**Background**

A farm-contracting group assembles its own small harvesters, sprayers and field carriers. It runs them on wet, soft land and pays for every repair itself. It needs a belt-driven rubber track undercarriage that changes speed and steers by its tracks, on which its workshops mount an engine and a body. The workshops also add the belt guard, pedals, control rods and parking latch. They have ordinary hand tools, a press and a welder.

**Goals**

- Carry 1,500 kg, engine and body included, shared evenly between the two ends.
- Press on the ground with no more than 25 kPa on average, fully loaded.
- Give three speeds each way: the lowest under 2.5 km/h for work, the highest at least 5 km/h forward for travel.
- In the lowest speed, let the tracks slip before the engine stalls, on ground whose grip is 0.7 of the weight.
- Run straight with no hand on the steering, and pivot about either track at the row's end, holding that track against its full grip.
- Let the workshop change rollers, tracks and friction linings without taking the whole drive apart.

**Constraints**

- Volume: 200 a year.
- Drive: 75 N m at 1,900 r/min, through two V-belts of section B.
- Width up to 1,450 mm, for farm lanes and trailers. Length up to 2,800 mm, height up to 1,200 mm with the hand levers.
- At least 230 mm of ground clearance between the tracks.
- Mass up to 900 kg without engine and body.
- Outdoor use from -20 to 50 °C, in mud, water and crop waste.
- Cost matters a great deal: this is a cheap working machine, and its wearing parts should be standard sizes that a local dealer stocks.

## Design

**What the ground asks for**

I start with the weight. I allow 740 kg for the undercarriage, so the loaded machine is 2,240 kg, or 22 kN. Rollers spread over 1,660 mm with 300 mm belts give 22,000 / (2 × 0.30 × 1.66) = 22 kPa. A 250 mm belt on the same rollers gives 26.5 kPa and fails. It would need a row of about 1,760 mm just to reach the limit, and a longer row is harder to turn. I take the standard 300 × 90 track with 57 links.

The width limit allows a gauge of up to 1,150 mm with this belt. I choose 1,000, which makes the machine 1,300 wide and keeps the row at 1.66 times the gauge.

A nine-tooth sprocket moves the track 0.81 m a turn, a working radius of 129 mm. Grip of 0.7 allows 0.7 × 22 / 2 = 7.7 kN a track, so I design each sprocket for 1,000 N m, or 7.8 kN. When the pull comes round the idler, both runs load it: 15.5 kN.

**Gears or oil**

A hydraulic motor in each sprocket would steer smoothly and even turn the tracks opposite ways. It also brings pumps, hoses, a cooler and oil that must stay clean, and it loses part of only 15 kW. A differential with brakes is simple, but it wanders when one track drags. I choose a gearbox in which one centre gear drives both tracks through a jaw clutch a side. With both jaws in, the tracks are locked together, but for the play between the jaws, and the machine runs straight.

A cluster of 20, 32 and 40 teeth slides against wheels of 60, 48 and 40. Then come 35:45 for forward, 17:61 and 14:46. The totals are 45.5, 22.7 and 15.2, so 1,900 r/min gives 2.0, 4.1 and 6.1 km/h. Reverse goes through a further shaft and is about a tenth slower. In low the engine could put 75 × 45.5 = 3,400 N m on the sprockets, against the 2,000 that the ground holds, so the tracks slip first.

The 17-tooth pinion drives both tracks. It carries 2,000 / 11.8 = 170 N m, or 6.7 kN at its pitch circle. Over a face of 26 mm and module 3 that is 85 N/mm², and with a form factor near 3 about 255 MPa at the root. A steering pinion that holds a braked track has 1,000 × 14 / 46 / 0.028 = 10.9 kN on the 24 mm still in mesh, about 112 N/mm² at module 4, or some 340 MPa. Case-hardened 16MnCr5 endures about 430 at the root, so it takes both. Teeth that slide into mesh are pointed.

**Steering and stopping a track**

A fork pushes a ring that stands still. The ring draws the steering pinion out of its jaws in 7 mm. After 9 mm it meets a wet brake of nine lined discs, whose gaps take 1.8 mm more to close. With 4.1 kN, friction of 0.1, 18 faces and a mean radius of 41.2 mm, the brake holds 304 N m. Through 46:14 that is 1,000 N m at the sprocket, the full grip.

The price is effort. The fork needs 300 N m, so the rod pulls 300 / 0.125 = 2.4 kN, and the workshop's hand levers must gear that down about ten to one.

The main clutch sits inside the belt pulley. Nine springs press one disc with 2.3 kN, which carries 2 × 0.3 × 2,300 × 0.08 = 110 N m against the 75 needed. Opening it takes 2.7 kN on a 68 mm fork, or 580 N at the end of a 315 mm lever. A pedal of four to one brings that to about 150 N.

**Where the gearbox stands**

With the sprocket low, the case would drag in the mud. I raise the axle to 400 mm, and the case's flange, 134 mm in radius there, clears the ground by about 265. Standing upright, the case would cut into the front cross member. I lean it 29 degrees toward the sprocket end, which clears the member and brings the pulley back by 190 mm. The levers then reach 1,053 mm.

Each half shaft is 42CrMo4 and runs in two sealed 6209 bearings in a ductile iron tube. Its thinnest section under torque is 34.8 mm, where 1,000 N m gives 121 MPa of shear. At the gearbox end the final gear's teeth push with 1,000 / 0.092 / cos 20° = 11.6 kN, 48 mm from that section, and add up to 135 MPa of bending. Together that is about 250 MPa, under half of the steel's yield. The bending reverses each turn: with a notch factor of 1.6 it is about 215 MPa, and the steel endures about 350. The inner bearing carries 11.6 × 393 / 335 = 13.6 kN and up to 1.2 from the track, under three quarters of its static rating.

**Rollers, idler and frame**

Each side has eight road rollers, each a pair of forged wheels astride the track's guide horns. Six are fixed. If all were, a stone under the middle would lift the machine onto one roller, so the middle two share a bogie that rocks 5.5 degrees each way. Even with a whole side's 11 kN on one roller, shared by its two wheels, each of its two 6205 bearings takes 5.5 kN, below its static rating of about 7.8. One wheel alone may take only 7.8 × 51 / 95.5 = 4.2 kN, so a stone under one edge of the belt is the weak case. Its load must be worked out before release, and the bearings enlarged if it is higher. All twenty rollers, carriers included, use the same shaft, housing, bearings and seals.

The idler's fork slides in a 204 mm sleeve, set by an M20 screw: 45 mm in to fit a track, 5 out for a new one and 45 more for wear. A recoil spring would protect it from stones, but it costs money and length, so I leave it out. Whether the screw and axle stand a jammed stone is still to be worked out; if not, the spring goes in.

The frame's beams and cross members are welded S355 tube. Half the payload in the middle of the front cross member is 7.5 kN × 1,000 / 4 = 1.9 kN m, on a modulus of 19 cm³: 98 MPa. The axle's push adds up to 78 MPa sideways, so the worst corner sees about 175 MPa, half of yield. The rear member sees 91 MPa. Its top lies 80 mm below the front one's, which would tilt the body, so a body mount, 600 mm of the risers' tube, is welded along it and brings both seats to 411 mm.

**Making two hundred a year**

That number pays for sand patterns but not for die-casting tools. The case halves, lid, bearing covers and pulley are grey iron, with draft and with stock on machined faces. Plates are laser-cut and tubes sawn. Wheels are drop-forged, since 40 a machine makes 8,000 a year. Roller housings are bored only after they are welded into small groups, so the heat of those welds can't spoil the seats. Bearings, seals, track, friction discs, nuts and plungers are bought. There are no cables or hoses, only the workshop's rods.

**Going together and coming apart**

The frame is welded and painted, then gets its bogies, rollers and idlers. The gearbox is stacked in its far half and closed with the near half. Steering pinions, springs and brakes then enter from outside through 110 mm bores, and come out the same way for new linings. The main clutch opens by six bolts, a roller by its cap nuts. The gearbox bolts to four pads, the sprockets follow, and the tracks are levered on with the idlers drawn in.

**Against the brief**

- Payload: met in the cross members, at about half of yield; the side beams, the risers and the welds' fatigue are to be tested.
- Ground pressure: met, 22 kPa.
- Speeds: met, 1.8 to 2.0 km/h in low and 6.1 in high forward.
- Pull in low: met, 3,400 N m against 2,000.
- Straight running: met. Pivoting: to be tested, since at a friction of 0.1 the brake holds 1,000 N m against about 990, which is no real margin. The brake must first get more discs or a harder push from the fork. The tracks can't turn opposite ways.
- Rollers and linings: met. Tracks: to be tested, since the idler's 45 mm must give enough slack. The centre gear and the change gears do need the case opened.
- Volume and belt drive: met, with two B grooves.
- Width: met, 1,300 mm.
- Length: met, 2,465 mm, and 2,515 with the idler fully out.
- Height: 1,053 mm with bare levers. The knobs and steering hand levers aren't in the model yet, and must be laid out to stay under 1,200.
- Clearance: met, 265 mm.
- Mass: 740 kg is an estimate, to be weighed.
- Temperature and mud: to be tested.
- Standard wearing parts: missed for wheels, idlers, sprockets and brake plates, which are our own. Track, bearings and seals are standard sizes. Before release, the plates must become stock ones from the friction discs' maker, and the brake housing's bore and grooves must be worked out to suit their lugs. Wheels, idlers and sprockets must become stock ones too, with hubs worked out to fit our shafts, unless the buyer agrees to keep ours on the workshops' own shelves. The model doesn't have these changes yet.
- Cost: not costed; our own and the bought parts must be priced for 200 a year.

Weak spots remain. The sprocket's roots are round, so a track with square-cornered cores will bind there; the first track must be tried, and the roots reshaped to suit its cores. Axle tubes, bearing covers and brake housings may hold shrinkage voids of about 1 cm³, so the foundry must feed or chill those spots.

design.py (build123d, millimetres) builds the pieces and their assembly, and ends with product, the parts list, where each made piece names the folder of its shop programs. Its other words: bodies: what moves as one, the first standing still; joins: how the copies of a body hold; joints: a tree, each at 0 in the pose drawn; stops: copies that meet at the end of a range; loops: pins that close a linkage; couples: gears, screws, belts and cables; followers: pushed along until they touch; springs: their two ends; order: each copy with the way it comes from, and how far; show: about six seconds of the product at work; carries: the load of its use; yearly: how many are made in a year; spec: the ratings, loads, sizes and flows of such a product; tools: tool points with their payload; tolerances: datums, sizes and fits that matter, by piece. Part 1 of 4:

FILE: design.py
"""Rubber track undercarriage with a belt-driven steering gearbox: three speeds each way, a jaw clutch and a wet plate brake a side."""

import math

from build123d import *


NEAR, FAR = SIDES = (1, -1)


def polar(radius, angle, centre=(0, 0)):
    return centre[0] + radius * math.cos(math.radians(angle)), centre[1] + radius * math.sin(math.radians(angle))


def heading(a, b):
    return math.degrees(math.atan2(b[1] - a[1], b[0] - a[0]))


def apex(a, to_a, b, to_b):
    """The point at those distances from a and b, on the left of the way from a to b."""
    span = math.dist(a, b)
    return polar(to_a, heading(a, b) + math.degrees(math.acos((to_a**2 + span**2 - to_b**2) / (2 * to_a * span))), a)


def both_ends(half):
    """The whole profile of a round piece whose ends are alike. A profile's corners are (diameter, z, edge): a chamfer, or if negative a radius."""
    return [*half, *((d, -z, *edge) for d, z, *edge in reversed(half))]


# ---- Standard parts
BEARING_6303, BEARING_6205, BEARING_6305, BEARING_6209, BEARING_6010 = (17, 47, 14), (25, 52, 15), (25, 62, 17), (45, 85, 19), (50, 80, 16)  # bore, outside, width
SNAP_RING_D, SNAP_RING_Z, SNAP_RING_T = 86.6, 2.5, 1.7  # ISO 464, on a 6010-NR
JOURNAL, SEAT, BEARING_W = BEARING_6205
# Only the ring that turns under its load is tight; the other lies in an H7 seat or on an h6 journal, and can float
K5, H6, N7 = 0.01, 0.01, 0.02  # what a tight journal is over its bearing's bore, a push-fit one under it, and a tight seat under its outside
END_PLAY, LONG_PLAY, SHOULDER_BAND = 0.2, 0.4, 0.1  # behind each outer ring of a short and a long shaft, and the plus or minus of the faces that set the latter
TIGHT_JOURNAL, AXLE_JOURNAL, HUB_JOURNAL = (bearing[0] + K5 for bearing in (BEARING_6205, BEARING_6209, BEARING_6010))
PUSH_JOURNAL, PILOT_JOURNAL = (bearing[0] - H6 for bearing in (BEARING_6205, BEARING_6303))
PULLEY_SEAT, PILOT_SEAT, IDLER_SEAT = (bearing[1] - N7 for bearing in (BEARING_6205, BEARING_6303, BEARING_6305))
AXLE_SEAT, BEARER_SEAT, PINION_SEAT = (bearing[1] for bearing in (BEARING_6209, BEARING_6010, BEARING_6305))
LEAD_IN = 1.5  # at the mouths of the case's bores
SHAFT_SHOULDER, SEAT_SHOULDER = 31, 46  # each touches one ring of a 6205 only
HUB_SEAL, IDLER_SEAL, INPUT_SEAL, AXLE_SEAL = (35, 52, 7), (35, 62, 7), (25, 40, 7), (60, 85, 8)  # DIN 3760
CIRCLIPS = {16: (15.2, 1), 25: (23.9, 1.2), 32: (30.3, 1.5), 36: (34, 1.75), 40: (37.5, 1.75), 50: (47, 2), 52: (49, 2)}  # DIN 471 groove, thickness
BOLT_HEADS = {8: (13, 5.3), 10: (16, 6.4), 12: (18, 7.5), 16: (24, 10)}  # ISO 4017 across flats, height
SUNK_HEAD, SUNK_KEYS = 2.24, {6: 4, 10: 6}  # ISO 10642: the head in diameters, and the socket
CLEAR = {6: 6.6, 8: 9, 10: 11, 12: 13.5, 16: 17.5, 20: 22}
KEY_W, KEY_H, KEY_SUNK, KEY_RISE = 10, 8, 5, 3.3  # DIN 6885
KEY_SEAT_W = KEY_W - 0.03  # P9 in the shaft
GASKET = 0.5
DRAFT, FORGE_DRAFT = 1.5, 5
LEAN, FORGE_LEAN = (math.tan(math.radians(draft)) for draft in (DRAFT, FORGE_DRAFT))
CASTING, SMALL_STOCK = 3, 2  # stock on the machined faces of castings, and of small castings and forks
EDGE_BREAK, CAST_BEVEL = 0.5, 1.5  # on cut edges that a hand meets: a chamfer, or a slope in the pattern that the cut runs out on
BREAK_ASIDE = 1  # the chamfer mill's point runs this far outside an edge

# ---- Running gear: x from the sprocket's axis, z from the floor
GAUGE = 1000
AXLE_Z = 400
TRACK_W, TRACK_PITCH, TRACK_LINKS = 300, 90, 57
TRACK_T, LUG_H = 35, 40  # from the rollers' path to the lugs' feet, and the lugs
TRACK_FLAT, TRACK_EDGE_DROP = 200, 18  # the inner face falls away outside the rollers' path
LUG_FOOT, LUG_CROWN, LUG_CROWN_W = 62, 22, 230
HORN_H, HORN_GAP, HORN_T, HORN_FOOT, HORN_TIP, HORN_SUNK = 33, 44, 20, 28, 16, 6  # the ends of the steel cores
CORD_DEPTH = 23  # the steel cords, on which the pitch is measured
TRACK_HOLE_L, TRACK_HOLE_W = 68, 38
PATH_Z = TRACK_T + LUG_H

ROAD_D, SMALL_D, IDLER_D = 190, 150, 190
ROAD_Z, BOGIE_WHEEL_Z = PATH_Z + ROAD_D / 2, PATH_Z + SMALL_D / 2
BOGIE_X, BOGIE_Z, BOGIE_ARM = 1090, 172, 100
ROAD_INNER, ROAD_STEP = 330, 250  # three large rollers on each side of the bogie
ROAD_X = sorted(BOGIE_X + way * (ROAD_INNER + k * ROAD_STEP) for way in (-1, 1) for k in range(3))
CARRIERS = ((591, 432), (1238, 416))
IDLER_X, IDLER_Z = 2108, 318

SPROCKET_TEETH, SPROCKET_TIP_D, SPROCKET_T = 9, 290, 26
SPROCKET_ROOT_R = SPROCKET_TEETH * TRACK_PITCH / (2 * math.pi) - CORD_DEPTH
SPROCKET_GAP_R, SPROCKET_CORNER_R, SPROCKET_CORNER_ANGLE = 16, 5, 3
SPROCKET_ANGLE = 4
TRACK_WHEELS = [(ROAD_X[0], ROAD_Z, ROAD_D / 2), (ROAD_X[-1], ROAD_Z, ROAD_D / 2), (IDLER_X, IDLER_Z, IDLER_D / 2), (*CARRIERS[1], SMALL_D / 2), (*CARRIERS[0], SMALL_D / 2), (0, AXLE_Z, SPROCKET_ROOT_R)]
TRACK_BOWS = [None, 900, 14000, None, None, 1500]  # the stiff belt bows outward after these wheels

# ---- Rollers: z from the track's middle. A live shaft carries a wheel on each side of the beam.
HOUSING_D, HOUSING_END, ROLLER_BEARING_Z, ROLLER_SEAL_Z = 62, 43, 18, 42
HUB_BACK = ROLLER_BEARING_Z + BEARING_W
WHEEL_BACK, WHEEL_WEB, HUB_FACE, WHEEL_FACE = 45, 52, 82, 95
WHEEL_RIM_T, WHEEL_HUB_D, FORGE_TAPER = 7, 64, 10
WHEEL_RIBS, WHEEL_RIB_TOP, WHEEL_RIB_T, WHEEL_RIB_FILLET = 3, 79, 6, 2.5
CAP_NUT_D, CAP_NUT_PITCH, CAP_NUT_AF, CAP_NUT_H, CAP_NUT_DEEP = 24, 2, 36, 30, 24
ROLLER_THREAD_FROM, ROLLER_END = 80, 101
ROLLER_HOUSING = both_ends([(HOUSING_D, HOUSING_END, 0.5), (SEAT, HOUSING_END, 1), (SEAT, ROLLER_BEARING_Z - END_PLAY), (SEAT_SHOULDER, ROLLER_BEARING_Z - END_PLAY)])
ROLLER_SHAFT = both_ends([(SHAFT_SHOULDER, ROLLER_BEARING_Z, 0.5), (TIGHT_JOURNAL, ROLLER_BEARING_Z), (TIGHT_JOURNAL, HUB_BACK), (JOURNAL - 0.04, HUB_BACK + 2), (JOURNAL - 0.04, ROLLER_THREAD_FROM - 5, 0.5),
                          (CAP_NUT_D - 3, ROLLER_THREAD_FROM - 5), (CAP_NUT_D - 3, ROLLER_THREAD_FROM), (CAP_NUT_D, ROLLER_THREAD_FROM), (CAP_NUT_D, ROLLER_END, 1.5), (0, ROLLER_END)])


def wheel_profile(d):
    inside = d - 2 * WHEEL_RIM_T
    return [(JOURNAL, HUB_BACK, 0.5), (HUB_SEAL[0], HUB_BACK, 1), (HUB_SEAL[0], WHEEL_BACK, -1), (d, WHEEL_BACK, 1.5), (d, WHEEL_FACE, 1), (inside, WHEEL_FACE, EDGE_BREAK), (inside - FORGE_TAPER, WHEEL_WEB, -10),
            (WHEEL_HUB_D + FORGE_TAPER, WHEEL_WEB, -6), (WHEEL_HUB_D, HUB_FACE, EDGE_BREAK), (JOURNAL, HUB_FACE, 0.5)]


# ---- Idler: z from the track's middle
IDLER_RIM, IDLER_WEB, IDLER_HUB_END, IDLER_BEARING_Z, IDLER_SEAL_Z = 18, 8, 32, 5, 31
IDLER_HUB_D, IDLER_RIM_INSIDE = 78, 164
IDLER_SHOULDER, IDLER_BEARING_END = 55, IDLER_BEARING_Z + BEARING_6305[2]
FORK_INSIDE, FORK_T, FORK_EYE_R = 40, 10, 33
IDLER_BOLT, IDLER_BOLT_L, IDLER_TAPPED = 16, 40, 28
IDLER_WASHER_D, IDLER_WASHER_T = 68, 6
IDLER = both_ends([(IDLER_D, IDLER_RIM, 2), (IDLER_RIM_INSIDE, IDLER_RIM), (IDLER_RIM_INSIDE - 8, IDLER_WEB, -5), (IDLER_HUB_D + 6, IDLER_WEB, -6), (IDLER_HUB_D, IDLER_HUB_END),
                   (IDLER_SEAT, IDLER_HUB_END, 1), (IDLER_SEAT, IDLER_BEARING_Z - END_PLAY), (IDLER_SHOULDER, IDLER_BEARING_Z - END_PLAY)])
IDLER_AXLE = both_ends([(SHAFT_SHOULDER, IDLER_BEARING_Z, 0.5), (PUSH_JOURNAL, IDLER_BEARING_Z), (PUSH_JOURNAL, IDLER_BEARING_END), (JOURNAL - 0.04, IDLER_BEARING_END + 2),
                        (JOURNAL - 0.04, FORK_INSIDE - 0.5, 0.5), (0, FORK_INSIDE - 0.5)])
COLLAR_L = FORK_INSIDE - IDLER_BEARING_END
IDLER_COLLAR = both_ends([(IDLER_SEAL[0], COLLAR_L / 2, 1), (JOURNAL, COLLAR_L / 2, 0.5)])

# ---- Frame. Tubes are (width, height, wall).
LIGHT, HEAVY, STOUT, TUBE_CORNER = 4, 6, 8, 1.5  # the three walls, and a corner's radius in walls
BEAM, BEAM_FROM, BEAM_TO = (50, 70, HEAVY), 175, 1955
BEAM_BOTTOM = ROAD_Z + HOUSING_D / 2
BEAM_TOP = BEAM_BOTTOM + BEAM[1]
RISER, RISER_FROM, RISER_TO = (50, 80, HEAVY), 180, 490
RISER_TOP = BEAM_TOP + RISER[1]
FRONT_CROSS, FRONT_CROSS_X = (50, 60, STOUT), 207
REAR_CROSS, REAR_CROSS_X = (60, 60, HEAVY), 1825  # as high as the sleeve, so that it bears on the sleeve's top and bottom walls
BODY_MOUNT_L = 600  # of the riser's tube, which brings the rear member's top up to the front one's
GUSSET_L, GUSSET_H, GUSSET_SNIPE, GUSSET_OFFSET = 75, 54, 8, 13
THIN, THICK = 6, 8  # plate
CHEEK_DROP, CHEEK_INNER_END = 54, 88
BEAM_R = TUBE_CORNER * BEAM[2]
CHEEK_RISE = BEAM_BOTTOM - ROAD_Z + BEAM_R - math.sqrt(BEAM_R**2 - (BEAM_R - THIN) ** 2)  # it meets the beam on the round of its corner
STRAP_W, STRAP_FROM, STRAP_TO = 45, 122, 262
STRAP_X = [(ROAD_X[k] + ROAD_X[k + 1]) / 2 for k in (0, 1, 3, 4)]
GUIDE_W, GUIDE_T, GUIDE_L, GUIDE_Z, GUIDE_SHIFT, GUIDE_RAMP = BEAM[0] - 2 * THIN, 20, 540, 112, 45, 45  # runs between the horns
POST_SPAN, POST_LEGS = 140, ((50, 50, LIGHT), (40, 50, LIGHT))
POST_H = [z - HOUSING_D / 2 - THIN - BEAM_TOP for _, z in CARRIERS]
HANGER_EYE_R, HANGER_W = 30, 76
BOGIE_DROP = BOGIE_Z - BOGIE_WHEEL_Z
BOGIE_TOE = (158, 8, 6)  # the plate's rounded end, which stops against the beam
BOGIE_SWING = math.degrees(math.asin((BEAM_BOTTOM - BOGIE_Z - BOGIE_TOE[2]) / math.hypot(*BOGIE_TOE[:2]))) - heading((0, 0), BOGIE_TOE)
BOGIE_PLATE_Y, BOGIE_EYE_R, BOGIE_END_R, BOGIE_ARCH = 6, 27, 38, (0, -82, -52)
PIVOT_D, PIVOT_BUSH, PIVOT_TUBE_D, PIVOT_TUBE_END = 25, (25, 28, 15), 44, 16.5
PIVOT_HEAD_D, PIVOT_HEAD_T, PIVOT_THREAD, PIVOT_END = 50, 10, 20, -52
PIVOT_THREAD_FROM = -BEAM[0] / 2 - 5  # the washer seats on the pin's shoulder, so the nut can't draw the hangers onto the bogie
PIVOT_TUBE = both_ends([(PIVOT_TUBE_D, PIVOT_TUBE_END, 0.5), (PIVOT_BUSH[1], PIVOT_TUBE_END, 0.5)])
PIVOT_PIN = [(0, PIVOT_END), (PIVOT_THREAD, PIVOT_END, 1.5), (PIVOT_THREAD, PIVOT_THREAD_FROM), (PIVOT_THREAD - 3.6, PIVOT_THREAD_FROM), (PIVOT_THREAD - 3.6, -BEAM[0] / 2), (PIVOT_D - 0.04, -BEAM[0] / 2, 0.5),
             (PIVOT_D - 0.04, BEAM[0] / 2), (PIVOT_HEAD_D, BEAM[0] / 2, 0.5), (PIVOT_HEAD_D, BEAM[0] / 2 + PIVOT_HEAD_T, 2), (0, BEAM[0] / 2 + PIVOT_HEAD_T)]
PIVOT_FLATS = 41

SLEEVE, SLEEVE_FROM, SLEEVE_TO = (50, 60, LIGHT), 1705, 1909
SLIDE_Z = BEAM_TOP + SLEEVE[1] / 2
SLIDE_BAR, SLIDE_FROM, SLIDE_TO = (40, 50, HEAVY), 1651, 1954
FORK_BACK_T, FORK_BACK_H = 15, 56
FORK_FROM = SLIDE_TO + FORK_BACK_T
TENSION_IN, TENSION_OUT = SLIDE_TO - SLEEVE_TO, 5  # outward a new track stops it; sleeve and screw allow 45 more for a worn one
SCREW_D, SCREW_PITCH, SCREW_L, SCREW_NUT = 20, 2.5, 260, (30, 18)
BLOCK_X, BLOCK_L, BLOCK_H = 1530, 55, 70
NUT_RUN = SLIDE_FROM - THICK - BLOCK_X - BLOCK_L / 2 - SCREW_NUT[1]  # the adjusting nut backs off as far as the slide's end

# ---- Gearbox: x along its leaning top, y up its front, z toward the viewer; the origin is on the axle
GEARBOX_LEAN = 29
MODULE, FINAL_MODULE, FINAL_SHIFT, BACKLASH = 3, 4, 0.25, 0.2
SPEEDS = ((20, 60), (32, 48), (40, 40))  # low, middle and high: teeth on the cluster and on the main shaft
SLIDER_TEETH, FORWARD_TEETH, REVERSE_IN_TEETH, REVERSE_OUT_TEETH = 35, 45, 48, 43
PINION_TEETH, CENTRE_TEETH, STEERING_TEETH, FINAL_TEETH = 17, 61, 14, 46
SHAFT_SPLINE, AXLE_SPLINE, CLUTCH_SPLINE, CLUSTER_SPLINE, BRAKE_SPLINE = (2, 16), (2, 20), (1.5, 14), (2, 24), (2, 32)  # module, teeth
POINT_DEEP, POINT_FROM, POINT_RUN = 5.2, 1.5, 12  # teeth that slide into mesh end in a roof of 90 degrees: the depth of the V in each gap, its start above the root, and its length
SPLINE_D, SPLINE_PLAY, DISC_PLAY = 36, 0.16, 0.4  # the brake's discs float on their hub
AXLE = (0, 0)
STEERING = polar(FINAL_MODULE * (STEERING_TEETH + FINAL_TEETH) / 2, 53)
PINION = polar(MODULE * (PINION_TEETH + CENTRE_TEETH) / 2, 76, STEERING)
MAIN = polar(MODULE * (SLIDER_TEETH + FORWARD_TEETH) / 2, 33, PINION)
INPUT = polar(MODULE * sum(SPEEDS[0]) / 2, 17, MAIN)
REVERSE = apex(MAIN, MODULE * (SLIDER_TEETH + REVERSE_IN_TEETH) / 2, PINION, MODULE * (FORWARD_TEETH + REVERSE_OUT_TEETH) / 2)


def meshing(centre, teeth, mate_centre, mate_teeth, mate_angle):
    """The angle of a tooth of a gear that meshes with its mate."""
    way = heading(mate_centre, centre)
    return (way + 180 - (180 - mate_teeth * (way - mate_angle)) / teeth) % (360 / teeth)


AXLE_ANGLE = SPROCKET_ANGLE - GEARBOX_LEAN
STEERING_ANGLE = meshing(STEERING, STEERING_TEETH, AXLE, FINAL_TEETH, AXLE_ANGLE)
PINION_ANGLE = meshing(PINION, PINION_TEETH, STEERING, CENTRE_TEETH, STEERING_ANGLE)
MAIN_ANGLE = meshing(MAIN, SLIDER_TEETH, PINION, FORWARD_TEETH, PINION_ANGLE)
REVERSE_ANGLE = meshing(REVERSE, REVERSE_OUT_TEETH, PINION, FORWARD_TEETH, PINION_ANGLE)
REVERSE_IN_PHASE = meshing(REVERSE, REVERSE_IN_TEETH, MAIN, SLIDER_TEETH, MAIN_ANGLE) - REVERSE_ANGLE
CLUSTER_PHASES = [meshing(INPUT, small, MAIN, large, MAIN_ANGLE) for small, large in SPEEDS]

CASE_WALL, CASE_INSIDE, CASE_EDGE_R = 8, 110, 10
CASE_OUTSIDE = CASE_INSIDE + CASE_WALL
CASE_PAD, CASE_BOSS, CASE_NOSE, CASE_RIB = 130, 135, 136, 126  # heights of the covers' pads, the blind bosses, the input's boss and the ribs
BOSS_R, REVERSE_BOSS_R, CASE_RIB_T, BORE_RELIEF, GEAR_ROOM = 36, 45, 8, 3, 4
BEARING_END, PINION_END = CASE_INSIDE + BEARING_W, CASE_INSIDE + BEARING_6305[2]
SEAT_FLOOR, PINION_FLOOR = BEARING_END + LONG_PLAY, PINION_END + LONG_PLAY
# the wall runs round these circles (x, y, radius; a negative one is hollow) at the joint, and has moved by the steps below at the side wall
CASE = [(0, 0, 110), (143, -49, -40), (363, 174, 30), (363, 386, 30), (219, 386, 30), (132, 407, -40), (42, 337, 30), (-28, 213, -40)]
CASE_STEPS = {NEAR: {7: (0, -62)}, FAR: {2: (-29, -19), 3: (-43, 0), 7: (0, -62)}}
FLANGE = [(0, 0, 134), (143, -49, -16), (363, 174, 54), (363, 362, 54), (186, 362, 54), (112, 388, -20), (42, 313, 54), (-28, 213, -16)]
FLANGE_T, CASE_BOLT, CASE_BOLT_L = 14, 10, 30
CASE_BOLTS = [(0, 280), (-52, 137), polar(123, 175), polar(123, 235), polar(123, 295), (122, -31), (220, 33), (318, 96), (406, 200), (406, 340), (154, 389)]
DOWELS, DOWEL_D, DOWEL_L = [polar(123, 205), (406, 270)], 10, 24
BEAK, BEAK_TOP = [(-6, 357, 9), (45, 332, 30), (45, 346, 20)], CASE_OUTSIDE - 2  # ledge for the steering rods' abutment
LID_Y, LID_T, LID_FROM, LID_TO, LID_NEAR, LID_FAR, LID_R = 420, 11, 219, 356, 78, -94, 13
LID_TAPPED, LID_SEAT, LID_SPOT_D, BREATHER_SPOT_D = 23, LID_T - 2, 18, 24  # the bolts and the breather seat on spot faces
LID_BOLTS = [(x, z) for z in (LID_NEAR - LID_R, LID_FAR + LID_R) for x in (LID_FROM + LID_R, LID_TO - LID_R)]
WINDOW_FROM, WINDOW_TO, WINDOW_DEEP = 258, 336, {NEAR: 60, FAR: 72}
REAR_FACE, REAR_FROM, REAR_TO, REAR_NEAR, REAR_FAR, REAR_T = 395, 149, 351, -24, -108, 8  # the inspection cover on the back of the far half
REAR_BOLTS = [(y, z) for y in (REAR_FROM + LID_R, REAR_TO - LID_R) for z in (REAR_NEAR - LID_R, REAR_FAR + LID_R)]
REAR_WINDOW, REAR_WALL, REAR_INSIDE, REAR_TAPPED = (146, 36), 7, 335, 13.5
REAR_MIDDLE = ((REAR_FROM + REAR_TO) / 2, (REAR_NEAR + REAR_FAR) / 2)
FACE_MARGIN, REAR_BLOCK_END = 3, 4 - REAR_FAR  # the milled faces stand out round the lid and the inspection cover
COVER_BOLT, COVER_BOLT_L, COVER_T, COVER_TAPPED, EAR_R, EAR_ANGLES = 8, 25, 14, 12.5, 12, (55, 125, 235, 305)
COVER_BOLT_R, BRAKE_BOLT_R, BRAKE_FLANGE_R = 58, 72, 64
COVER_ANGLE, BRAKE_ANGLE = heading(STEERING, PINION), 60
PLUGS, PLUG_D, PLUG_PITCH, PLUG_BOSS_R = [polar(84, -90 - GEARBOX_LEAN), (308, 147)], 16, 1.5, 17  # drain and level: the low gear dips 25 mm and splashes the change gears
BREATHER = (269, -56)
OPEN_DOWELS = {NEAR: DOWELS, FAR: DOWELS[:1]}  # the inspection cover stands over the far half's other hole
MOUNTED = CASE_PAD + GASKET  # where covers and housings seat

# change gears: low, middle and high follow each other, with a neutral between
SPEED_W, SPEED_STEP, SPEED_MID = 14, 32, 17
CLUSTER_Z = (50, -48, 0)  # the hob of the low pinion runs out before the high one; the middle pinion is splined on, so that both its ends can be pointed
WHEEL_Z = [SPEED_MID + way * SPEED_STEP + z for way, z in zip((1, 0, -1), CLUSTER_Z)]
GROOVE_D, GROOVE_W, COLLAR_D, COLLAR_W = 48, 10, 70, 4
CLUSTER_GROOVE_Z = (SPEED_W + GROOVE_W) / 2
REVERSING_W, REVERSING_STEP, FORWARD_Z = 16, 18, -40
SLIDER_GROOVE_Z, SLIDER_L = -22, 32
KEYED_D, KEYED_SHOULDER, KEYED_HUB_D = 32, 40, 50
FORWARD_HUB_L, REVERSE_HUB_L, FORWARD_KEY_L = 65, REVERSING_STEP + REVERSING_W / 2, 63
PINION_W, CENTRE_W = 30, 26
PULLER_HOLES, PULLER_R, PULLER_D = 6, 68, 8.5  # in the centre gear and the low gear
SPACER_D, SPACER_WALL, SPACER_L = 45, 4, WHEEL_Z[0] - WHEEL_Z[2] - SPEED_W

# steering clutches and brakes
JAWS, JAW_ANGLE, JAW_H, JAW_D = 3, 42, 7, 47  # each gap is 36 degrees wider than a jaw, which gives the spring time to drive it home in high
HUB_BEARING_Z = CENTRE_W / 2 + 1  # the centre gear has a bearing on each side, and a bush for the inner end of each steering shaft
JAW_FLOOR = HUB_BEARING_Z + BEARING_6010[2]
BEARER_Z, BEARER_T, BEARER_R, BEARER_ANGLE = 18, 15, 56, heading(AXLE, STEERING)
BEARER_FACE, BEARER_PAD_W = BEARER_Z + BEARER_T, 32
BEARER_RECESS_D, BEARER_RECESS = 88, 1  # for the bearing's ISO 464 snap ring: its floor sets the centre gear's end float
BEARER_SCREW, BEARER_SCREW_L, BEARER_TAPPED, BEARER_DOWEL_HOLE = 10, 30, 18, DOWEL_D + 0.05
BEARER_FOOT = [(72, 98, 11), (78, 113, 15), (112, 108, 10)]  # dowel, screw, and the boss's root in the wall: distance, angle, radius
STEERING_BUSH, BUSH_PRESS = (28, 31, 20), 0.04
STEERING_TRAVEL = 9
STEERING_JOURNAL, STEERING_BORE = STEERING_BUSH[0] - 0.04, STEERING_BUSH[1]
CENTRE_BUSH_Z, STEERING_TEETH_FROM = JAW_FLOOR - 1 - STEERING_BUSH[2], JAW_FLOOR + JAW_H + 2
THRUST_BEARING, THRUST_WASHER = (45, 65, 5), 1  # needle cage AXK 4565 between two washers AS 4565
RING_BACK, RING_D, RING_L = 93, 89, 9  # the fork pushes this ring, which stands still: it draws the pinion out through the thrust bearing, then presses the plates
BRAKE_HUB_Z, BRAKE_HUB_L, BRAKE_HUB_SEAT, BRAKE_HEX, BRAKE_RECESS = RING_BACK + RING_L + THRUST_WASHER, 38, 10, 41, 53
THRUST_Z, BRAKE_CLIP_Z, TAIL_D = BRAKE_HUB_Z - THRUST_BEARING[2], BRAKE_HUB_Z + BRAKE_HUB_SEAT, 40
STEERING_TEETH_TO, STEERING_PINION_END = RING_BACK - END_PLAY, BRAKE_CLIP_Z + 4
PINION_BUSH_Z = (STEERING_TEETH_FROM, STEERING_PINION_END - 1 - STEERING_BUSH[2])
BRAKE_DISCS, BRAKE_DISC_T, BRAKE_PLATE_T, PACK_D, PACK_BORE = 9, 1.8, 1.2, 94, 71
PLATE_GAP = 0.1  # at each face, while the brake is off
PACK_FROM, PACK_PITCH = RING_BACK + RING_L + STEERING_TRAVEL, BRAKE_DISC_T + BRAKE_PLATE_T + 2 * PLATE_GAP
PACK_TO = PACK_FROM + BRAKE_DISCS * PACK_PITCH + BRAKE_PLATE_T
BRAKE_BORE, BRAKE_LUGS, SCALLOP_D, PACK_RING = PACK_D + 1, 6, 8, (90.2, 97, 2.5)
PACK_RING_Z = PACK_FROM - PACK_RING[2]
SPRING_SEAT_Z, STEERING_BEARING_Z, DOME_TOP = 152, 157, 184
STEERING_SPRING = dict(wire=3.5, outer=40, active_coils=3, free_length=52, fitted_length=SPRING_SEAT_Z - STEERING_PINION_END)
BRAKE_SPIGOT_D, BRAKE_SPIGOT_Z = 110, 105
FORK_ARM, FORK_PAD_H, FORK_HUB_R, FORK_GAP, FORK_W, FORK_PLAY = 68, 7.5, 17, 70, 92, 1.5
FORK_CROWN_R, FORK_NOSE = 40, 10  # each pad rolls on a crown, which runs this far past the arm
FORK_TIP_RUN = 34  # the fingers are milled this far back from the arm's end
FORK_SHAFT_D, FORK_PIN_D, FORK_PIN_L, FORK_SHAFT_END, FORK_WELD = 24, 10, 32, 66, 5
FORK_O_RING, FORK_O_RING_Z = (20, 2), -66
STEERING_FORK = (STEERING[0], STEERING[1] + FORK_ARM, RING_BACK - FORK_PLAY - FORK_PAD_H)
LUG_SPAN, LUG_T, LUG_R, LUG_STOCK = FORK_W + 1, 18, 19, 3.5  # milled between
FORK_BOSS_X = -6
ARM_Z, ARM_T, ARM_HUB_R, ARM_TIP_R, ARM_HOLE = -98, 12, 18, 14, 10
STEERING_ARM_L, CLUTCH_ARM_L = 125, 315
HEEL_L, HEEL_R, STOP_PIN_D, STOP_PIN_L = 25, 7, 8, 40  # each steering lever rests with its heel on a pin
STOP_PIN = (HEEL_R + STOP_PIN_D / 2, HEEL_L)


def fork_swing(travel):
    crown = (FORK_ARM, FORK_CROWN_R - FORK_PAD_H)
    return heading((0, 0), crown) + math.degrees(math.asin((travel + FORK_PLAY - crown[1]) / math.hypot(*crown)))


STEERING_SWING = fork_swing(STEERING_TRAVEL)

# axles
FINAL_FROM, FINAL_TO, FINAL_HUB_D = 36, 74, 62
AXLE_INNER_Z, AXLE_OUTER_Z = 105, 440  # bearings
AXLE_HUB_L, AXLE_HUB_PILOT = AXLE_INNER_Z - FINAL_FROM, 18
AXLE_MID = (AXLE_INNER_Z + BEARING_6209[2] + AXLE_OUTER_Z) / 2
AXLE_THREAD, AXLE_PITCH, AXLE_NUT, AXLE_WASHER = 30, 2, (46, 15), (31, 56, 4)
TUBE_SPIGOT_D, TUBE_FLANGE_T, TUBE_END, TUBE_NECK_D, TUBE_BELL_D, TUBE_BORE = 98, 16, 470, 80, 104, 64
TUBE_BOLT, TUBE_BOLT_L, TUBE_EAR_R, TUBE_PAD_R, TUBE_HEAD_SEAT = 12, 35, 16, 58, 64  # from outside, clear of the feet
TUBE_BOLTS = [(78, 28), (-78, 28), (-78, -28), (78, -28)]
TUBE_FLANGE_R, TUBE_FOOT_R = 8, 3  # as cast; the flange's faces are cut down onto its rounded ends
TUBE_O_RING, TUBE_O_RING_Z, TUBE_GROOVE = (93, 3), 118, (93.2, 4)  # it seals the spigot, and the flange seats metal to metal
FEET_Z, FOOT_X, FOOT_T, FOOT_W, FOOT_H, FOOT_BOLT, FOOT_BOLT_Y, FOOT_BOLT_L = (275, 385), 62, 18, 50, 148, 12, 57, 35
PAD_T, BRACKET = 15, (40, 60, STOUT)  # the welding jig holds the four pads in one plane
BRACKET_RUN, BRACKET_FALL = FRONT_CROSS_X - FRONT_CROSS[0] / 2 - FOOT_X - PAD_T, AXLE_Z - RISER_TOP - FRONT_CROSS[1] / 2
BRACKET_SLOPE = heading((0, 0), (BRACKET_RUN, BRACKET_FALL))
SPROCKET_FROM = AXLE_OUTER_Z + BEARING_6209[2]
SPROCKET_SEAT = SPROCKET_FROM + AXLE_HUB_L
SPROCKET_HUB_D, SPROCKET_RECESS_D, SPROCKET_RECESS = 100, 76, 6
CASE_BORES = [(AXLE, TUBE_SPIGOT_D), (STEERING, BRAKE_SPIGOT_D), (PINION, PINION_SEAT)]

RAIL_D, RAIL_END, DETENT_DEEP, DETENT_W = 16, 121, 1.8, 6.4  # the detents' flanks stand at 45 degrees
RAIL_JOURNAL = RAIL_D - 0.05
PLUNGER = dict(d=12, pitch=1.75, length=22, ball=8, stroke=2.5, slot=(2, 2.5), gap=0.3)
BALL_OUT = PLUNGER["gap"] + DETENT_W / 2 - (math.sqrt(2) - 1) * PLUNGER["ball"] / 2  # as it lies in a detent
SHIFT_HUB_R, SHIFT_RING_R, SHIFT_FORK_T, SOCKET_D, SOCKET_TOP, SOCKET_BOTTOM = 14, 35, 9.5, 16, 400, 378
SHIFT_WEB, SHIFT_PRONG, SHIFT_NOTCH, SOCKET_DEEP = 7, 5, GROOVE_D + 0.6, 24
PIVOT_Y, LEVER_DROP, LEVER_RISE, LEVER_D, LEVER_THREAD_L = 487, 97, 78, 14, 25
LEVER_NECK, LEVER_NECK_TO, LEVER_TAPER_TO, LEVER_TIP_H = 9, 18, 45, 6  # from the ball end
LEVER_BALL_D, LEVER_BALL_H, LEVER_PIN_D, LEVER_PIN_L = 36, 30, 6, 50
TOWER_NECK_D, TOWER_NECK_Y, TOWER_WALL, TOWER_HEAD_R = 52, 474, 7, 25.5  # the head is a ball about the lever's pivot
BOOT_T, BOOT_ANGLE, BOOT_NECK_D, BOOT_TOP = 3, 70, 20, 35  # a rubber cap on each lever rides on the head, and covers its bore in every gear
BOOT_LIP, BOOT_GRIP, BOOT_CLEAR = 1.3, 0.5, (0.75, 1.5)  # how far its rim and its neck are stretched, and the room under its crown
SHIFTS = {  # rail, gear shaft, tower (x, z, foot), the groove's place in the middle position, step, detents each way, the hub's ends and plunger from the groove, and what the web must clear
    "speed": dict(rail=(244, 378), shaft=INPUT, tower=(270, 19, 94), groove=SPEED_MID + CLUSTER_GROOVE_Z, step=SPEED_STEP, detents=2, hub=(-22, 21), plunger=9, clears=[]),
    "reversing": dict(rail=(298, 387), shaft=MAIN, tower=(322, -45, 64), groove=FORWARD_Z + SLIDER_GROOVE_Z - REVERSING_STEP, step=REVERSING_STEP, detents=1, hub=(-SHIFT_FORK_T / 2, 48), plunger=14,
                      clears=[(*INPUT, MODULE * (SPEEDS[1][0] / 2 + 2))]),
}

# clutch pulley
PULLEY_D, PULLEY_BACK, PULLEY_WEB, PULLEY_CUP_D, PULLEY_HUB_D = 276, 191, 201, 200, 64
V_GROOVES, V_TOP, V_DEEP, V_ANGLE = (204, 223), 16.8, 15, 38  # ISO 4183 section B
PULLEY_BEARING_Z, CLUTCH_LIFT = 195, 3
PLATE_BACK, PLATE_FACE, PLATE_BORE, DISC_T, DISC_D, LINING_BORE, DISC_HUB_D = 219, 231, 52, 8, 190, 130, 36
CLUTCH_COVER_Z, CLUTCH_COVER_T, CLUTCH_COVER_D, REGISTER = PLATE_FACE + DISC_T, 8, 262, 3
CLUTCH_COVER_FACE = CLUTCH_COVER_Z + CLUTCH_COVER_T
CLUTCH_HUB_D, CLUTCH_HUB_TOP, CLUTCH_CAP_D, CLUTCH_CAP_TOP, CLUTCH_RING_D = 62, 262, 36, 272, 190
CLUTCH_RIBS, CLUTCH_RIB_T, CLUTCH_RIB_END, CLUTCH_BOLT_R, CLUTCH_BOLT_L, PULLEY_ANGLE = 6, 5, 100, 113, 20, 44
CLUTCH_TAPPED, CLUTCH_BOLT_HOLE = 15, 10  # ISO 273 coarse, since the register centres the cover
PILOT_Z = CLUTCH_COVER_Z + 1  # the cover's bearing
CLUTCH_SPRINGS, CLUTCH_SPRING_R, SPRING_POCKET_D, SPRING_FOOT, SPRING_HEAD = 9, 74, 27, 198, 227
CLUTCH_SPRING = dict(wire=3, outer=26, active_coils=4.5, free_length=46, fitted_length=SPRING_HEAD - SPRING_FOOT)
PILLARS, PILLAR_R, PILLAR_D, PILLAR_SCREW, PILLAR_SCREW_L = 3, 40, 12, 6, 50
RELEASE_END, RELEASE_BEARING_Z, RELEASE_FLANGE_Z, RELEASE_FACE, RELEASE_FLANGE_D, RELEASE_BORE = 141, 146, 180, 187, 94, 36
CLUTCH_FORK = (INPUT[0] - FORK_ARM, INPUT[1], RELEASE_BEARING_Z + BEARING_6010[2] + FORK_PLAY + FORK_PAD_H)
CLUTCH_SWING = fork_swing(CLUTCH_LIFT)
CLUTCH_CRANK, CLUTCH_TAIL_L, CLUTCH_TAIL_R = 3, 55, 9  # the lever's tail rests on a screw, which is turned in to keep the free play as the linings wear by 3 mm
STOP_SCREW, STOP_SCREW_L, STOP_NUT, STOP_BOSS_R, STOP_TAPPED = 8, 35, (13, 6.8), 12, 19
STOP_BOSS = (CLUTCH_FORK[0] - CLUTCH_TAIL_L, CLUTCH_FORK[1] + ARM_Z + ARM_T / 2)
STOP_SCREW_Z = CLUTCH_FORK[2] - CLUTCH_TAIL_R - BOLT_HEADS[STOP_SCREW][1]
INPUT_SEAL_Z, SEAL_LAND, DISC_HUB_Z = CASE_NOSE - 1, JOURNAL - 0.05, 227  # the gearbox's bearing passes freely over the seal's land; the clutch spline's hob runs out behind the disc's hub


def tip_d(teeth, module=MODULE, shift=0):
    return module * (teeth + 2 + 2 * shift)


def spline_bore(spline):
    """Clear of the root fillets that the hob leaves on the shaft."""
    return spline[0] * (spline[1] - 1.5)


def clip_groove(size, z, way, d=None):
    """Corners of the DIN 471 groove, in rising z, for a ring that bears at z and lies on that side of it."""
    floor, t = CIRCLIPS[size]
    low, high = sorted((z, z + way * (t + 0.1)))
    return [(d or size, low), (floor, low), (floor, high), (d or size, high)]


def flat_gear(teeth, spline=SHAFT_SPLINE):
    return both_ends([(tip_d(teeth), SPEED_W / 2, 1), (spline_bore(spline), SPEED_W / 2)])


def hub_gear(teeth, hub_l, bore=spline_bore(SHAFT_SPLINE)):
    return [(bore, 0, 0.5), (tip_d(teeth), 0, 1), (tip_d(teeth), REVERSING_W, 1), (KEYED_HUB_D, REVERSING_W, -2), (KEYED_HUB_D, hub_l, 1), (bore, hub_l, 0.5)]


def detents(shift):
    each_way = shift["detents"]
    return [shift["groove"] + shift["plunger"] + k * shift["step"] / each_way for k in range(-each_way, each_way + 1)]


def fork_stops(shift):
    return shift["groove"] + shift["hub"][0] - shift["step"], shift["groove"] + shift["hub"][1] + shift["step"]


def rail_profile(shift, stock=0):
    d, floor, (low, high) = RAIL_JOURNAL + 2 * stock, RAIL_JOURNAL - 2 * DETENT_DEEP, fork_stops(shift)
    mouth, flat = DETENT_W / 2 + stock, DETENT_W / 2 - DETENT_DEEP
    notches = [corner for z in detents(shift) for corner in ((d, z - mouth), (floor, z - flat), (floor, z + flat), (d, z + mouth))]
    return [(0, -RAIL_END), (d, -RAIL_END, 1), *clip_groove(RAIL_D, low, -1, d), *notches, *clip_groove(RAIL_D, high, 1, d), (d, RAIL_END, 1), (0, RAIL_END)]


# profiles of the gearbox's round pieces
def journal(way, end=BEARING_END):
    return [(TIGHT_JOURNAL, way * CASE_INSIDE), (TIGHT_JOURNAL, way * end, 1), (0, way * end)][::way]


def splined_shaft(clips):
    return [*journal(FAR), (SPLINE_D, -CASE_INSIDE, 1.5), *clip_groove(SPLINE_D, clips[0], -1), *clip_groove(SPLINE_D, clips[1], 1), (SPLINE_D, CASE_INSIDE, 1.5), *journal(NEAR)]


PULLEY_CLIPS, PILOT_END = (PULLEY_BEARING_Z, PULLEY_BEARING_Z + BEARING_W), PILOT_Z + BEARING_6303[2]
PULLEY_SEAT_FROM, PULLEY_SEAT_TO, CLUTCH_SPLINE_D = PULLEY_CLIPS[0] - 5, PULLEY_CLIPS[1] + 3.5, tip_d(CLUTCH_SPLINE[1], CLUTCH_SPLINE[0])
INPUT_SHAFT = [*journal(FAR), (SPLINE_D, -CASE_INSIDE, 1.5), (SPLINE_D, CASE_INSIDE, 1.5), (TIGHT_JOURNAL, CASE_INSIDE), (TIGHT_JOURNAL, BEARING_END), (SEAL_LAND, BEARING_END + 2), (SEAL_LAND, PULLEY_SEAT_FROM - 2),
               (PUSH_JOURNAL, PULLEY_SEAT_FROM), *clip_groove(JOURNAL, PULLEY_CLIPS[0], -1, PUSH_JOURNAL), *clip_groove(JOURNAL, PULLEY_CLIPS[1], 1, PUSH_JOURNAL), (PUSH_JOURNAL, PULLEY_SEAT_TO, 1),
               (PILOT_JOURNAL, PULLEY_SEAT_TO), (PILOT_JOURNAL, DISC_HUB_Z), (CLUTCH_SPLINE_D, DISC_HUB_Z), (CLUTCH_SPLINE_D, PILOT_Z, 0.5), (PILOT_JOURNAL, PILOT_Z), (PILOT_JOURNAL, PILOT_END, 1), (0, PILOT_END)]
FORWARD_CLIP_Z, KEYED_SEAT = FORWARD_Z - FORWARD_HUB_L, KEYED_D - 0.03
MAIN_CLIPS, REVERSE_CLIPS = (WHEEL_Z[1] - SPEED_W / 2, WHEEL_Z[0] + SPEED_W / 2), (FORWARD_Z - 2 * REVERSE_HUB_L, FORWARD_Z)
PINION_SHAFT = [*journal(FAR, PINION_END), (KEYED_SEAT, -CASE_INSIDE, 0.5), *clip_groove(KEYED_D, FORWARD_CLIP_Z, -1, KEYED_SEAT), (KEYED_SEAT, FORWARD_Z), (KEYED_SHOULDER, FORWARD_Z, 0.5), (KEYED_SHOULDER, -PINION_W / 2),
                (tip_d(PINION_TEETH), -PINION_W / 2, 1), (tip_d(PINION_TEETH), PINION_W / 2, 1), (KEYED_D, PINION_W / 2, -2), (KEYED_D, CASE_INSIDE, 0.5), *journal(NEAR, PINION_END)]
CLUSTER_CLIPS, CLUSTER_SPLINE_D, CLUSTER_NECK = [CLUSTER_Z[1] + way * SPEED_W / 2 for way in (-1, 1)], tip_d(CLUSTER_SPLINE[1], CLUSTER_SPLINE[0]), 42.5
CLUSTER_FROM, CLUSTER_SPLINE_TO, CLUSTER_TO, CLUSTER_COLLAR = CLUSTER_CLIPS[0] - 5, CLUSTER_CLIPS[1] + 5, CLUSTER_Z[0] + SPEED_W / 2, SPEED_W / 2 + GROOVE_W
LOW_TIP_D, HIGH_TIP_D = tip_d(SPEEDS[0][0]), tip_d(SPEEDS[2][0])
CLUSTER = [(spline_bore(SHAFT_SPLINE), CLUSTER_FROM), (CLUSTER_SPLINE_D, CLUSTER_FROM, 0.5), *clip_groove(CLUSTER_SPLINE_D, CLUSTER_CLIPS[0], -1), *clip_groove(CLUSTER_SPLINE_D, CLUSTER_CLIPS[1], 1),
           (CLUSTER_SPLINE_D, CLUSTER_SPLINE_TO), (CLUSTER_NECK, CLUSTER_SPLINE_TO), (CLUSTER_NECK, -SPEED_W / 2), (HIGH_TIP_D, -SPEED_W / 2, 1), (HIGH_TIP_D, SPEED_W / 2, 1), (GROOVE_D, SPEED_W / 2),
           (GROOVE_D, CLUSTER_COLLAR), (LOW_TIP_D, CLUSTER_COLLAR), (LOW_TIP_D, CLUSTER_COLLAR + COLLAR_W), (GROOVE_D, CLUSTER_COLLAR + COLLAR_W), (GROOVE_D, CLUSTER_TO - SPEED_W),
           (LOW_TIP_D, CLUSTER_TO - SPEED_W, 1), (LOW_TIP_D, CLUSTER_TO, 1), (spline_bore(SHAFT_SPLINE), CLUSTER_TO)]
HIGH_BOSS_Z = WHEEL_Z[1] - WHEEL_Z[2] + SPEED_W / 2  # it bears on the middle gear
HIGH_GEAR = [*flat_gear(SPEEDS[2][1])[:2], (spline_bore(SHAFT_SPLINE), HIGH_BOSS_Z), (SPACER_D, HIGH_BOSS_Z), (SPACER_D, -SPEED_W / 2), flat_gear(SPEEDS[2][1])[3]]
SLIDER = [(spline_bore(SHAFT_SPLINE), -SLIDER_L), (COLLAR_D, -SLIDER_L, 1), (COLLAR_D, SLIDER_GROOVE_Z - GROOVE_W / 2), (GROOVE_D, SLIDER_GROOVE_Z - GROOVE_W / 2), (GROOVE_D, SLIDER_GROOVE_Z + GROOVE_W / 2),
          (COLLAR_D, SLIDER_GROOVE_Z + GROOVE_W / 2), (COLLAR_D, -REVERSING_W), (tip_d(SLIDER_TEETH), -REVERSING_W, 1), (tip_d(SLIDER_TEETH), 0, 1), (spline_bore(SHAFT_SPLINE), 0)]
GEAR_SPACER = both_ends([(SPACER_D, SPACER_L / 2), (SPACER_D - 2 * SPACER_WALL, SPACER_L / 2)])
JAW_TOP, HUB_SHOULDER, STEERING_END = JAW_FLOOR + JAW_H, BEARING_6010[0] + 6, STEERING_BEARING_Z + BEARING_W
CENTRE_GEAR = both_ends([(tip_d(CENTRE_TEETH), CENTRE_W / 2, 1), (HUB_SHOULDER, CENTRE_W / 2), (HUB_SHOULDER, HUB_BEARING_Z), (HUB_JOURNAL, HUB_BEARING_Z), (HUB_JOURNAL, JAW_FLOOR, 1), (JAW_D, JAW_FLOOR),
                         (JAW_D, JAW_TOP, 0.5), (STEERING_BORE, JAW_TOP, 0.5)])
STEERING_FROM = 0.25  # the springs hold the two shafts apart, and their inner ends stop each other
STEERING_SHAFT = [(0, STEERING_FROM), (STEERING_JOURNAL, STEERING_FROM, 1), (STEERING_JOURNAL, SPRING_SEAT_Z, 0.5), (TIGHT_JOURNAL, SPRING_SEAT_Z), (TIGHT_JOURNAL, STEERING_END, 1), (0, STEERING_END)]
STEERING_TIP_D, THRUST_LAND = tip_d(STEERING_TEETH, FINAL_MODULE, FINAL_SHIFT), THRUST_BEARING[0] - 0.1
STEERING_PINION = [(STEERING_BORE, JAW_FLOOR, 0.5), (JAW_D, JAW_FLOOR, 0.5), (JAW_D, STEERING_TEETH_FROM), (STEERING_TIP_D, STEERING_TEETH_FROM, 1), (STEERING_TIP_D, STEERING_TEETH_TO, 1),
                   (THRUST_LAND, STEERING_TEETH_TO), (THRUST_LAND, BRAKE_CLIP_Z - 0.5, 0.5), (TAIL_D, BRAKE_CLIP_Z - 0.5), *clip_groove(TAIL_D, BRAKE_CLIP_Z, 1), (TAIL_D, STEERING_PINION_END, 0.5),
                   (STEERING_BORE, STEERING_PINION_END, 0.5)]
THRUST_RING = [(THRUST_BEARING[0] + 0.1, RING_BACK, 0.5), (RING_D, RING_BACK, 0.5), (RING_D, RING_BACK + RING_L, 0.5), (THRUST_BEARING[1] + 1, RING_BACK + RING_L, 0.5), (THRUST_BEARING[1] + 1, THRUST_Z),
               (THRUST_BEARING[0] + 0.1, THRUST_Z)]
BRAKE_HUB_D, BRAKE_HUB_END = tip_d(BRAKE_SPLINE[1], BRAKE_SPLINE[0]), BRAKE_HUB_Z + BRAKE_HUB_L
BRAKE_HUB = [(BRAKE_HEX, BRAKE_HUB_Z), (BRAKE_HUB_D, BRAKE_HUB_Z, 0.5), (BRAKE_HUB_D, BRAKE_HUB_END, 1.5), (BRAKE_RECESS, BRAKE_HUB_END, 0.5), (BRAKE_RECESS, BRAKE_CLIP_Z), (BRAKE_HEX, BRAKE_CLIP_Z)]
SPRING_SEAT = [(JOURNAL + 0.1, SPRING_SEAT_Z), (STEERING_SPRING["outer"] + 3, SPRING_SEAT_Z, 0.5), (STEERING_SPRING["outer"] + 3, SPRING_SEAT_Z + 3, 0.5), (SHAFT_SHOULDER, SPRING_SEAT_Z + 3),
               (SHAFT_SHOULDER, STEERING_BEARING_Z), (JOURNAL + 0.1, STEERING_BEARING_Z)]
STEERING_FLOOR = STEERING_END + END_PLAY

FINAL_GEAR = [(spline_bore(AXLE_SPLINE), FINAL_FROM), (tip_d(FINAL_TEETH, FINAL_MODULE, -FINAL_SHIFT), FINAL_FROM, 1), (tip_d(FINAL_TEETH, FINAL_MODULE, -FINAL_SHIFT), FINAL_TO, 1), (FINAL_HUB_D, FINAL_TO, -3),
              (FINAL_HUB_D, AXLE_INNER_Z, 2.5), (BEARING_6209[0] + 1, AXLE_INNER_Z, 0.5), (BEARING_6209[0] + 1, AXLE_INNER_Z - AXLE_HUB_PILOT), (spline_bore(AXLE_SPLINE), AXLE_INNER_Z - AXLE_HUB_PILOT)]
AXLE_SHOULDER, AXLE_CLAMP = AXLE_OUTER_Z - AXLE_MID, SPROCKET_SEAT - AXLE_MID
AXLE_SPLINE_FROM, AXLE_SPLINE_TO, AXLE_END = AXLE_CLAMP - AXLE_HUB_L + AXLE_HUB_PILOT + 2, AXLE_CLAMP - 2, AXLE_CLAMP + 21
AXLE_THREAD_FROM = AXLE_SPLINE_TO + 5
AXLE_SPLINE_D, AXLE_RELIEF_D, AXLE_RELIEF_R = tip_d(AXLE_SPLINE[1], AXLE_SPLINE[0]), AXLE_SPLINE[0] * (AXLE_SPLINE[1] - 2.6), 3
AXLE_HOBBED = [(AXLE_SPLINE_FROM - AXLE_RELIEF_R, AXLE_SPLINE_TO), (-AXLE_SPLINE_TO, AXLE_RELIEF_R - AXLE_SPLINE_FROM)]
HALF_SHAFT = both_ends([(52, AXLE_SHOULDER, 0.5), (AXLE_JOURNAL, AXLE_SHOULDER), (AXLE_JOURNAL, AXLE_SHOULDER + BEARING_6209[2] + 1, 1), (AXLE_RELIEF_D, AXLE_SHOULDER + BEARING_6209[2] + 1, -AXLE_RELIEF_R),
                        (AXLE_RELIEF_D, AXLE_SPLINE_FROM, -AXLE_RELIEF_R), (AXLE_SPLINE_D, AXLE_SPLINE_FROM), (AXLE_SPLINE_D, AXLE_SPLINE_TO, 1), (AXLE_THREAD - 3, AXLE_SPLINE_TO), (AXLE_THREAD - 3, AXLE_THREAD_FROM),
                        (AXLE_THREAD, AXLE_THREAD_FROM), (AXLE_THREAD, AXLE_END, 1.5), (0, AXLE_END)])
FORK_JOURNAL = FORK_SHAFT_D - 0.06
FORK_SHAFT = [(0, ARM_Z), (FORK_JOURNAL, ARM_Z, FORK_WELD), (FORK_JOURNAL, FORK_O_RING_Z - 1.4), (FORK_SHAFT_D - 3.3, FORK_O_RING_Z - 1.4), (FORK_SHAFT_D - 3.3, FORK_O_RING_Z + 1.4), (FORK_JOURNAL, FORK_O_RING_Z + 1.4),
              (FORK_JOURNAL, FORK_SHAFT_END, 1), (0, FORK_SHAFT_END)]
LEVER_TIP_D = SOCKET_D - 0.1
LEVER_SHANK = [(0, -LEVER_DROP), (LEVER_NECK, -LEVER_DROP), (LEVER_NECK, LEVER_NECK_TO - LEVER_DROP), (LEVER_D, LEVER_TAPER_TO - LEVER_DROP), (LEVER_D, LEVER_RISE - LEVER_THREAD_L - 5), (LEVER_D - 3, LEVER_RISE - LEVER_THREAD_L - 5),
               (LEVER_D - 3, LEVER_RISE - LEVER_THREAD_L), (LEVER_D, LEVER_RISE - LEVER_THREAD_L), (LEVER_D, LEVER_RISE, 1.5), (0, LEVER_RISE)]
PRESSURE_PLATE = [(PLATE_BORE, PLATE_BACK, 0.5), (DISC_D, PLATE_BACK, 1), (DISC_D, PLATE_FACE, 0.5), (PLATE_BORE, PLATE_FACE, 0.5)]
RELEASE_SLEEVE = [(RELEASE_BORE, RELEASE_END, 0.5), (HUB_JOURNAL, RELEASE_END, 0.5), *clip_groove(BEARING_6010[0], RELEASE_BEARING_Z, -1, HUB_JOURNAL), (HUB_JOURNAL, RELEASE_BEARING_Z + BEARING_6010[2]),
                  (HUB_SHOULDER, RELEASE_BEARING_Z + BEARING_6010[2]), (HUB_SHOULDER, RELEASE_FLANGE_Z, -2), (RELEASE_FLANGE_D, RELEASE_FLANGE_Z, 0.5), (RELEASE_FLANGE_D, RELEASE_FACE, 0.5), (RELEASE_BORE, RELEASE_FACE, 0.5)]
PILLAR = both_ends([(PILLAR_D - 0.1, (PLATE_BACK - RELEASE_FACE) / 2, 0.5), (CLEAR[PILLAR_SCREW], (PLATE_BACK - RELEASE_FACE) / 2)])

# profiles of the round castings
V_FLOOR = V_TOP - 2 * V_DEEP * math.tan(math.radians(V_ANGLE / 2))
PULLEY_HUB_TOP, PULLEY_FACE = PLATE_BACK - CLUTCH_LIFT, CLUTCH_COVER_Z + REGISTER
PULLEY = [(SEAT_SHOULDER, PULLEY_BACK), (PULLEY_D, PULLEY_BACK, 1),
          *(corner for z in V_GROOVES for corner in ((PULLEY_D, z - V_TOP / 2), (PULLEY_D - 2 * V_DEEP, z - V_FLOOR / 2), (PULLEY_D - 2 * V_DEEP, z + V_FLOOR / 2), (PULLEY_D, z + V_TOP / 2))),
          (PULLEY_D, PULLEY_FACE, 1), (CLUTCH_COVER_D, PULLEY_FACE, 0.5), (CLUTCH_COVER_D, CLUTCH_COVER_Z), (PULLEY_CUP_D, CLUTCH_COVER_Z), (PULLEY_CUP_D - 3, PULLEY_WEB, -5),
          (PULLEY_HUB_D + 1, PULLEY_WEB), (PULLEY_HUB_D, PULLEY_HUB_TOP), (PULLEY_SEAT, PULLEY_HUB_TOP, 1), (PULLEY_SEAT, PULLEY_BEARING_Z), (SEAT_SHOULDER, PULLEY_BEARING_Z)]
PILOT_FLOOR, PILOT_SHOULDER = PILOT_END + END_PLAY, 39
CLUTCH_COVER_FRONT = [(CLUTCH_RING_D + 16, CLUTCH_COVER_FACE, -3), (CLUTCH_RING_D + 8, CLUTCH_COVER_FACE + 3, -3), (CLUTCH_RING_D - 8, CLUTCH_COVER_FACE + 3, -3), (CLUTCH_RING_D - 16, CLUTCH_COVER_FACE + 1, -3),
                      (CLUTCH_HUB_D + 4, CLUTCH_COVER_FACE + 1, -4), (CLUTCH_HUB_D, CLUTCH_HUB_TOP, -4), (CLUTCH_CAP_D + 2, CLUTCH_HUB_TOP, -2), (CLUTCH_CAP_D, CLUTCH_CAP_TOP, -4), (0, CLUTCH_CAP_TOP)]
CLUTCH_COVER = [(0, PILOT_FLOOR + BORE_RELIEF), (PILOT_SHOULDER, PILOT_FLOOR + BORE_RELIEF), (PILOT_SHOULDER, PILOT_FLOOR), (PILOT_SEAT, PILOT_FLOOR), (PILOT_SEAT, CLUTCH_COVER_Z, 0.5),
                (CLUTCH_COVER_D - 0.06, CLUTCH_COVER_Z, 0.5), (CLUTCH_COVER_D - 0.06, CLUTCH_COVER_FACE, CAST_BEVEL), *CLUTCH_COVER_FRONT]
COVER_FACE = MOUNTED + COVER_T
COVER_BOSS_D, PINION_SHOULDER = 68, 50
BEARING_COVER_FRONT = [(COVER_BOSS_D, COVER_FACE - 1), (COVER_BOSS_D - 2, COVER_FACE + 5, -3), (0, COVER_FACE + 5)]
BEARING_COVER = [(0, MOUNTED), (PINION_SHOULDER, MOUNTED), (PINION_SHOULDER, PINION_FLOOR), (PINION_SEAT - 0.06, PINION_FLOOR, 0.5), (PINION_SEAT - 0.06, MOUNTED), (COVER_BOSS_D, MOUNTED), *BEARING_COVER_FRONT]
BRAKE_DOME = [(2 * BRAKE_FLANGE_R - 2, COVER_FACE, -2), (112, COVER_FACE, -2), (110, COVER_FACE + 12, -4), (92, COVER_FACE + 12, -3), (86, DOME_TOP, -10), (0, DOME_TOP)]
HUB_ROOM_D, HUB_ROOM_TO = PACK_BORE - 1, STEERING_BEARING_Z - 1  # the hub goes 4 further as the linings wear
PACK_GROOVE = [(BRAKE_BORE, PACK_RING_Z - 0.2), (PACK_RING[1], PACK_RING_Z - 0.2), (PACK_RING[1], PACK_RING_Z + PACK_RING[2]), (BRAKE_BORE, PACK_RING_Z + PACK_RING[2])]
